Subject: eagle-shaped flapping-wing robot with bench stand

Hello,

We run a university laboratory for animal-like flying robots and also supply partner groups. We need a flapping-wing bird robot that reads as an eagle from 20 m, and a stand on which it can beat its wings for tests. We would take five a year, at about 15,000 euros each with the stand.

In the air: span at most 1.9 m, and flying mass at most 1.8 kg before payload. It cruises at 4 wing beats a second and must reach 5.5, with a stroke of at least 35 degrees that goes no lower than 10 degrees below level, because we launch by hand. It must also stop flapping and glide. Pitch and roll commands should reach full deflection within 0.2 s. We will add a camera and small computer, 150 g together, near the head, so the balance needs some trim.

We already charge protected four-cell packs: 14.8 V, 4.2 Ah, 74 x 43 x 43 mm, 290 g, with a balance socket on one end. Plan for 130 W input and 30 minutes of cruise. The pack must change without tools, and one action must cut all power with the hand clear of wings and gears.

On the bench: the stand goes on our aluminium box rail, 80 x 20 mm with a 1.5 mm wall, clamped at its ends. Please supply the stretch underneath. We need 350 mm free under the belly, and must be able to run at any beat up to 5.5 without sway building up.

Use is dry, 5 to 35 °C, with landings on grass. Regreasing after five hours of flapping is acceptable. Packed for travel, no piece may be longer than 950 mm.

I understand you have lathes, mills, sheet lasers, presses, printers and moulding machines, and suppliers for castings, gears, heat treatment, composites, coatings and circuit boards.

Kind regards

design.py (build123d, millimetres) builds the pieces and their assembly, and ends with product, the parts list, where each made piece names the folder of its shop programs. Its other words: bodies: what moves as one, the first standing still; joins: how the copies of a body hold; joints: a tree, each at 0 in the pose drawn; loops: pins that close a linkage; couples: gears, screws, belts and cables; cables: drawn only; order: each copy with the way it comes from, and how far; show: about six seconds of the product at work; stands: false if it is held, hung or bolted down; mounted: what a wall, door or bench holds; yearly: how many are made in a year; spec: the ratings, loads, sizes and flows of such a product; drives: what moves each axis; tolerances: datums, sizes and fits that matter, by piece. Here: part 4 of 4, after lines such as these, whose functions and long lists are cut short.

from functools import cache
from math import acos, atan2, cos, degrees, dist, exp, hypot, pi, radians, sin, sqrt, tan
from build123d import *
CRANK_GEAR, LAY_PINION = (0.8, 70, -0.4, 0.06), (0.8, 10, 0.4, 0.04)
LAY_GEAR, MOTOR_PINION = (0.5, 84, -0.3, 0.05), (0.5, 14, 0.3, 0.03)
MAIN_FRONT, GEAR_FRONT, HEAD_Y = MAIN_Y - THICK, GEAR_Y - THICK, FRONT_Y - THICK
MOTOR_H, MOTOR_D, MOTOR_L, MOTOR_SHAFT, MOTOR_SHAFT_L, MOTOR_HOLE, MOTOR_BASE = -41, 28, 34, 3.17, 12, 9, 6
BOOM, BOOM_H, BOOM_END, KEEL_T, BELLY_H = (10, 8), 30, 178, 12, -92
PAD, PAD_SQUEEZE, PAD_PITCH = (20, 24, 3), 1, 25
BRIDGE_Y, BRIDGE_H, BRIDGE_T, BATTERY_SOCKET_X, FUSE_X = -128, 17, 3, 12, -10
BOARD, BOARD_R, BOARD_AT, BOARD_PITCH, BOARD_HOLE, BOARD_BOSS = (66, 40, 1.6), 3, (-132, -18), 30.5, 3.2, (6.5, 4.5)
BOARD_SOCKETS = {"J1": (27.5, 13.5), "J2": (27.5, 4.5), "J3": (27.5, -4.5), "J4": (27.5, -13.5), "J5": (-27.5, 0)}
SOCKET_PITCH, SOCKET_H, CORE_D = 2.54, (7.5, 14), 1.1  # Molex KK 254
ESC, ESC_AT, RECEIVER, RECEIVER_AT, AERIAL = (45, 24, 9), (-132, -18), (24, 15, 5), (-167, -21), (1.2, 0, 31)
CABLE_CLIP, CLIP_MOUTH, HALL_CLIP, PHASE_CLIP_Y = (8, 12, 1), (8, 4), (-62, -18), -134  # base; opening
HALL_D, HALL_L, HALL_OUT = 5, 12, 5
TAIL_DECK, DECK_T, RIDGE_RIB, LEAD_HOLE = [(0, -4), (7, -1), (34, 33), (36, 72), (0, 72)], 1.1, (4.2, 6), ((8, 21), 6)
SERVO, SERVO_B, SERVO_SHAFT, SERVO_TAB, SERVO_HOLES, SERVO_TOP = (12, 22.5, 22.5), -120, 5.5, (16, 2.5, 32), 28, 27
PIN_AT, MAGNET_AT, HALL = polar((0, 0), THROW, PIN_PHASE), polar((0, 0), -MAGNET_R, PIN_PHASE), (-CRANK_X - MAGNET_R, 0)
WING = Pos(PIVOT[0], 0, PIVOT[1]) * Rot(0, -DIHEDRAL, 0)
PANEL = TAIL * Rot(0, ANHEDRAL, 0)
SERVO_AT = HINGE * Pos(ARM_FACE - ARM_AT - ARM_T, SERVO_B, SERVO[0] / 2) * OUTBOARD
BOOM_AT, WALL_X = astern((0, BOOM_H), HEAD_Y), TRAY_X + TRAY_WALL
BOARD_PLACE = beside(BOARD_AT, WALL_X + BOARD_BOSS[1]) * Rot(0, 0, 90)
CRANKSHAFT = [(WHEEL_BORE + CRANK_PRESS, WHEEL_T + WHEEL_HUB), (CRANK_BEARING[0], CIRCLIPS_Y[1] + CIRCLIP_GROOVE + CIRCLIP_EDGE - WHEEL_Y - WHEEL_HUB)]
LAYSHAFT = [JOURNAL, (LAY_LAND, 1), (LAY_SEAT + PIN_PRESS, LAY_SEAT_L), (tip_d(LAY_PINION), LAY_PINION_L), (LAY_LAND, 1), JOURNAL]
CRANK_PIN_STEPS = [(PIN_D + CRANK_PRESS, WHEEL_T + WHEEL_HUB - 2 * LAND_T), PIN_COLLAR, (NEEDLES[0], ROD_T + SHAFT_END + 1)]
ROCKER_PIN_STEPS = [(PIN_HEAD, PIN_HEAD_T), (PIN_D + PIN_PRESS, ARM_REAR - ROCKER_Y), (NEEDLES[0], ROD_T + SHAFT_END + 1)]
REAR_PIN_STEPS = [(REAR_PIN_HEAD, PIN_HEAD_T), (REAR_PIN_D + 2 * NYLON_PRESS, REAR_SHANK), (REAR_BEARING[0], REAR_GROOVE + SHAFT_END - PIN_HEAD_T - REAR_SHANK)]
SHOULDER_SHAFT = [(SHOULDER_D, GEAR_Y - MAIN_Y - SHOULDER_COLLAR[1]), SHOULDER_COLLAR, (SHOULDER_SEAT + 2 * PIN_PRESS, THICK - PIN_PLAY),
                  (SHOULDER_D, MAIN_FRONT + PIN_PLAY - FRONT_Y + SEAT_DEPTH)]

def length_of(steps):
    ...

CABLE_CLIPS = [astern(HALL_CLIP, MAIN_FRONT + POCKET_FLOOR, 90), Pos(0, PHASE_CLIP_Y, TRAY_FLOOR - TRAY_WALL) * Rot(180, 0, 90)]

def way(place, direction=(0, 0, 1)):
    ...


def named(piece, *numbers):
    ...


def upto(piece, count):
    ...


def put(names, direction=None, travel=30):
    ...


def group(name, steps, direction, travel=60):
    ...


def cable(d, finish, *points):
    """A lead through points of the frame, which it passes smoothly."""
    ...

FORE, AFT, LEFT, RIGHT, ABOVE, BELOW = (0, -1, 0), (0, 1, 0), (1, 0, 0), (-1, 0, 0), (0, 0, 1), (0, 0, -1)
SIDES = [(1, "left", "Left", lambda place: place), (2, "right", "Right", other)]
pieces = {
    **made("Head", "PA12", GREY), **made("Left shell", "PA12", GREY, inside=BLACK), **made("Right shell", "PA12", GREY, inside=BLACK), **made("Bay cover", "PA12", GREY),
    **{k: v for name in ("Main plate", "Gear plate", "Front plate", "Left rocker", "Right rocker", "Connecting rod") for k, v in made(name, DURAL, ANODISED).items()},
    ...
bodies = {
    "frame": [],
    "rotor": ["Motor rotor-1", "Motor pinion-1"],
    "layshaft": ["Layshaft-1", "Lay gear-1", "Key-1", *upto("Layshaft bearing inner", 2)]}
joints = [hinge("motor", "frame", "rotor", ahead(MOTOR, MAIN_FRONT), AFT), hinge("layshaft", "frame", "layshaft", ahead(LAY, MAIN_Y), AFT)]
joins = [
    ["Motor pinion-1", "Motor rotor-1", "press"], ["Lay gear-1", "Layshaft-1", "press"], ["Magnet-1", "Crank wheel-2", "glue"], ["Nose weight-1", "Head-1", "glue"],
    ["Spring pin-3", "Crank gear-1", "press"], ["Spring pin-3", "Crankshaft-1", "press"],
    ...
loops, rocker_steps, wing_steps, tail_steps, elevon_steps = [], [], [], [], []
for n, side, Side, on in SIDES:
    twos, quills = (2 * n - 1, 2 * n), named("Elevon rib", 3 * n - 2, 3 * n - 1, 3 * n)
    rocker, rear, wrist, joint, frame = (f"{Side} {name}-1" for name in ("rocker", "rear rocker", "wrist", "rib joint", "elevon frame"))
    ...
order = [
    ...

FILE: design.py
    *group("right shell", [put("Right shell-1"), put(named("Insert", 6, 8), FORE)], RIGHT, 120),
    put("Bay cover-1", FORE, 120), put([*upto("Rim screw", 2), *upto("Shell screw", 2)], FORE, 20), put("Shell screw-3", RIGHT), put("Stand sleeve-1", BELOW),
    *group("stand", [put("Stand foot-1"), *group("rail", [put("Stand rail-1"), put(upto("Rivet nut", 2), ABOVE)], ABOVE), put(upto("Foot screw", 4), ABOVE),
                     put("Stand plate-1", ABOVE), put(upto("Plate washer", 2), ABOVE), put(upto("Plate screw", 2), ABOVE), put("Stand rod-1", ABOVE, 40)], BELOW),
    put("Stand bolt-1", LEFT), put("Stand nut-1", RIGHT),
    *wing_steps,
    put("Battery-1", ABOVE, 70), {"put": upto("Battery strap", 2), "in_place": "threaded"}, put(["Fuse-1", "Battery plug-1"], FORE, 15),
    *group("head", [put("Head-1"), put("Nose weight-1", AFT, 140), put(named("Head magnet", 4, 5, 6), AFT)], FORE, 120), put("Arming plug-1", RIGHT)]


# The keyed crimp housings on the leads' ends are left out
def lead(socket, *points):
    """Signal, 5 V and ground side by side, from the pins of a socket on the control board through the points."""
    path = [(BOARD_PLACE * Pos(*BOARD_SOCKETS[socket], BOARD[2] + height)).position for height in SOCKET_H] + [Vector(p) for p in points]
    across, spreads = Vector(FORE), []
    for k in range(len(path)):
        along = (path[min(k + 1, len(path) - 1)] - path[max(k - 1, 0)]).normalized()
        across = (across - along * across.dot(along)).normalized()
        spreads.append(across * (CORE_D + 0.1 if k else SOCKET_PITCH))
    return [cable(CORE_D, colour, *[tuple(p + spread * core) for p, spread in zip(path, spreads)])
            for core, colour in ((-1, "orange plastic"), (0, "red plastic"), (1, "brown plastic"))]


def through_clip(place, aside=0):
    """Where a lead enters and leaves a cable clip."""
    return [tuple((place * Pos(way * CABLE_CLIP[0] / 2, aside, CABLE_CLIP[2] + CLIP_MOUTH[1] / 2)).position) for way in (1, -1)]


def servo_lead(socket, side):
    """Over the tray, through the tail boom, and up through the tail's deck. Its plug is crimped on after threading."""
    deck = [place.position for place in (PANEL * Pos(LEAD_HOLE[0]), PANEL * Pos(6, 24, 5.5), PANEL * Pos(4.5, 31, 6.5), SERVO_AT * Pos(0, -SERVO_SHAFT, 3))]
    boom = [(1.9 * side, y, BOOM_H) for y in (HEAD_Y - 3, HEAD_Y + 2, HEAD_Y + 10, BOOM_END - 10, BOOM_END - 2, BOOM_END + 2)]
    return lead(socket, (43, -131 - 4 * side, 21), (26, -124 - 2 * side, 30), (9 + side, -119 + 2 * side, 30.5), *boom, (2.5 * side, 186, 36), (3.5 * side, 187, 48), (4 * side, 183, 66),
                *[(side * p.X, p.Y, p.Z) for p in deck])


RED, DARK = "red rubber", "black rubber"
ESC_X, ESC_TOP, ESC_FOOT = -WALL_X - PAD[2] - ESC[2] / 2, ESC_AT[1] + ESC[0] / 2, ESC_AT[1] - ESC[0] / 2
# Rails
#   14.8 V, 4 A in cruise, 10 A rms at the fastest beat: battery, battery plug, 15 A fuse, arming plug (cuts all power), speed controller; 1 mm2 silicone wire.
#     Fuse and sockets bear 15 A, the motor 27 A. The pack is lifted out and charged through its plug and balance socket
#   Motor, three phases, held to 28 A by the speed controller's current limit
#   5 V, 3 A: speed controller to the board's J1; on to the servos (J2, J3, 0.7 A each at stall), the receiver (J4) and the Hall switch (J5)
#   3.3 V, 20 mA: the board's regulator, for its controller and inertial sensor
# Throttle leaves by J1 and the servo pulses by J2 and J3; the receiver's data come in by J4, the crank's pulse by J5.
# By that pulse the board governs the beat to 5.5 a second, and cuts the throttle when the cranks stall.
cables = [
    # The pack's lead has a loop that pays out under the bridge, between the lugs, as the pack slides aft
    *[cable(2.4, colour, *[(x + k, y, h) for x, y, h in ((BATTERY_SOCKET_X, -138.5, BRIDGE_H), (BATTERY_SOCKET_X, -147, BRIDGE_H), (BATTERY_SOCKET_X, -156, BRIDGE_H), (6, -165, 10),
                                                         (0, -156, 3.5), (0, -147, 3), (0, -138, 0.5))]) for colour, k in ((RED, -2.5), (DARK, 2.5))],
    cable(2.4, RED, *[(x, y, BRIDGE_H) for x, y in ((9.5, -120), (8, -114), (1, -111), (-5, -113), (-6, -117.5))]),
    cable(2.4, RED, *[(x, y, BRIDGE_H) for x, y in ((-14, -117.5), (-17, -112.5), (-26, -113))], (-38, -125, 16), (-41, -145, 6), (-33, -154, -7), (-30, -162, -14), (-38, -165.5, -16)),
    cable(2.4, RED, (-38, -170.5, -16), (-30, -170.5, -13), (-28, -166, -2), (-30, -150, 11), (ESC_X, -137, 13), (ESC_X, -133, ESC_TOP)),
    cable(2.4, DARK, (14.5, -120, BRIDGE_H), (12, -113, 21), (-5, -111.5, 22), (-24, -116, 22), (ESC_X, -124, 14), (ESC_X, -126, ESC_TOP)),
    *[cable(2.4, colour, (ESC_X, -134 - 3 * k, ESC_FOOT), (-30 - k, -139 - 2.6 * k, -50), (-16, -149 - 2.6 * k, -53), (-3 + 2.5 * k, -146 - k, -50), *through_clip(CABLE_CLIPS[1], -2.5 * k),
            *[(2.5 * k, y, h) for y, h in ((-119, -54), (-107, -61), (-80, -65), (-63, -64), (MAIN_FRONT - 3, MOTOR_H - MOTOR_D / 2 + 0.5))])
      for colour, k in ((RED, -1), ("yellow rubber", 0), (DARK, 1))],
    *lead("J1", (42, -146, 20), (22, -150, 27), (-20, -150, 25), (-33, -143, 17), (ESC_X, -140, ESC_TOP)), *servo_lead("J2", 1), *servo_lead("J3", -1),
    *lead("J4", (46, -121, 2), (45, -140, -6), (38, -153, -13), (WALL_X + PAD[2] + RECEIVER[2] / 2, RECEIVER_AT[0] + RECEIVER[1] / 2, -15)),
    *lead("J5", (44, -131, -53), (30, -128, -60), (5, -120, -66), (-15, -108, -62), (-24, -90, -56), (-34, -66, -47), (-38, -54, -42), (-46, -46, -39), (-58, -47, -31),
          *through_clip(CABLE_CLIPS[0])[::-1], (-61, -45, -8), (-59, -42, -2), (HALL[0], MAIN_FRONT - HALL_OUT + HALL_L, 0))]

# Diameter and height of each bearing journal, and of the wheel's seat
JOURNALS = {name: [(steps[k][0], length_of(steps[:k]) + share * steps[k][1]) for k, share in places] for name, steps, places in (
    ("Crankshaft", CRANKSHAFT, [(0, 0.3), (1, 0.1)]), ("Layshaft", LAYSHAFT, [(0, 0.5), (5, 0.5)]), ("Crank pin", CRANK_PIN_STEPS, [(2, 0.4)]), ("Rocker pin", ROCKER_PIN_STEPS, [(2, 0.4)]),
    ("Shoulder shaft", SHOULDER_SHAFT, [(3, 0.5)]), ("Rear pin", REAR_PIN_STEPS, [(2, 0.5)]))}

product = {
    "name": "Eagle ornithopter, flapping-wing bird robot on its stand",
    "yearly": 5,
    "pieces": pieces, "bodies": bodies, "joins": joins, "joints": joints, "loops": loops,
    "couples": [
        {"follows": "right crank", "drive": "left crank", "ratio": -1, "between": ["Crank wheel-2", "Crank wheel-1"]},
        {"follows": "layshaft", "drive": "left crank", "ratio": -CRANK_GEAR[1] / LAY_PINION[1], "between": ["Layshaft-1", "Crank gear-1"]},
        {"follows": "motor", "drive": "layshaft", "ratio": -LAY_GEAR[1] / MOTOR_PINION[1], "between": ["Motor pinion-1", "Lay gear-1"]}],
    # The motor gives 0.26 N m an ampere at the crank; each servo works its elevon through levers of 1.5 to 1
    "drives": [
        {"joint": "left crank", "by": ["Motor stator-1", "Motor rotor-1"], "rated": 4, "peak": 7, "speed": 1980},
        *[{"joint": f"{side} elevon", "by": [f"Servo case-{n}", f"Servo arm-{n}"], "rated": 0.1, "peak": 0.24, "speed": 300} for n, side, *_ in SIDES]],
    "cables": cables, "order": order,
    "show": [{"move": {"left crank": 720}, "seconds": 2, "steady": True},
             {"move": {"left crank": 1080, "left elevon": 30, "right elevon": 30}, "seconds": 1, "steady": True},
             {"move": {"left crank": 1440, "left elevon": -30, "right elevon": -30}, "seconds": 1, "steady": True},
             {"move": {"left crank": 1800, "left elevon": 25, "right elevon": -25}, "seconds": 1, "steady": True},
             {"move": {"left crank": 2160, "left elevon": -25, "right elevon": 25}, "seconds": 1, "steady": True},
             {"move": {"left crank": 2520, "left elevon": 0, "right elevon": 0}, "seconds": 1, "steady": True}],
    # The rail is clamped to the bench, and the stand would tip without that; the clamps are left out
    "stands": False, "mounted": ["Stand rail-1"],
    # The inner rings are a push fit on their journals
    "tolerances": {name: {"features": [{"at": [0, d / 2, z], "size": "h6"} for d, z in places]} for name, places in JOURNALS.items()},
    # The mass is that of bird and stand together, about 1,655 and 560 g as drawn
    # The loads are inertia and air at the top of the stroke and 5.5 beats a second: 16.8 N m at each shoulder
    "spec": {"grams": 2215, "volts": 14.8, "watts": 130,
             "loads": [{"on": f"{Side} wrist-1", "newtons": 48, "way": way(on(WING))} for _, _, Side, on in SIDES]}}
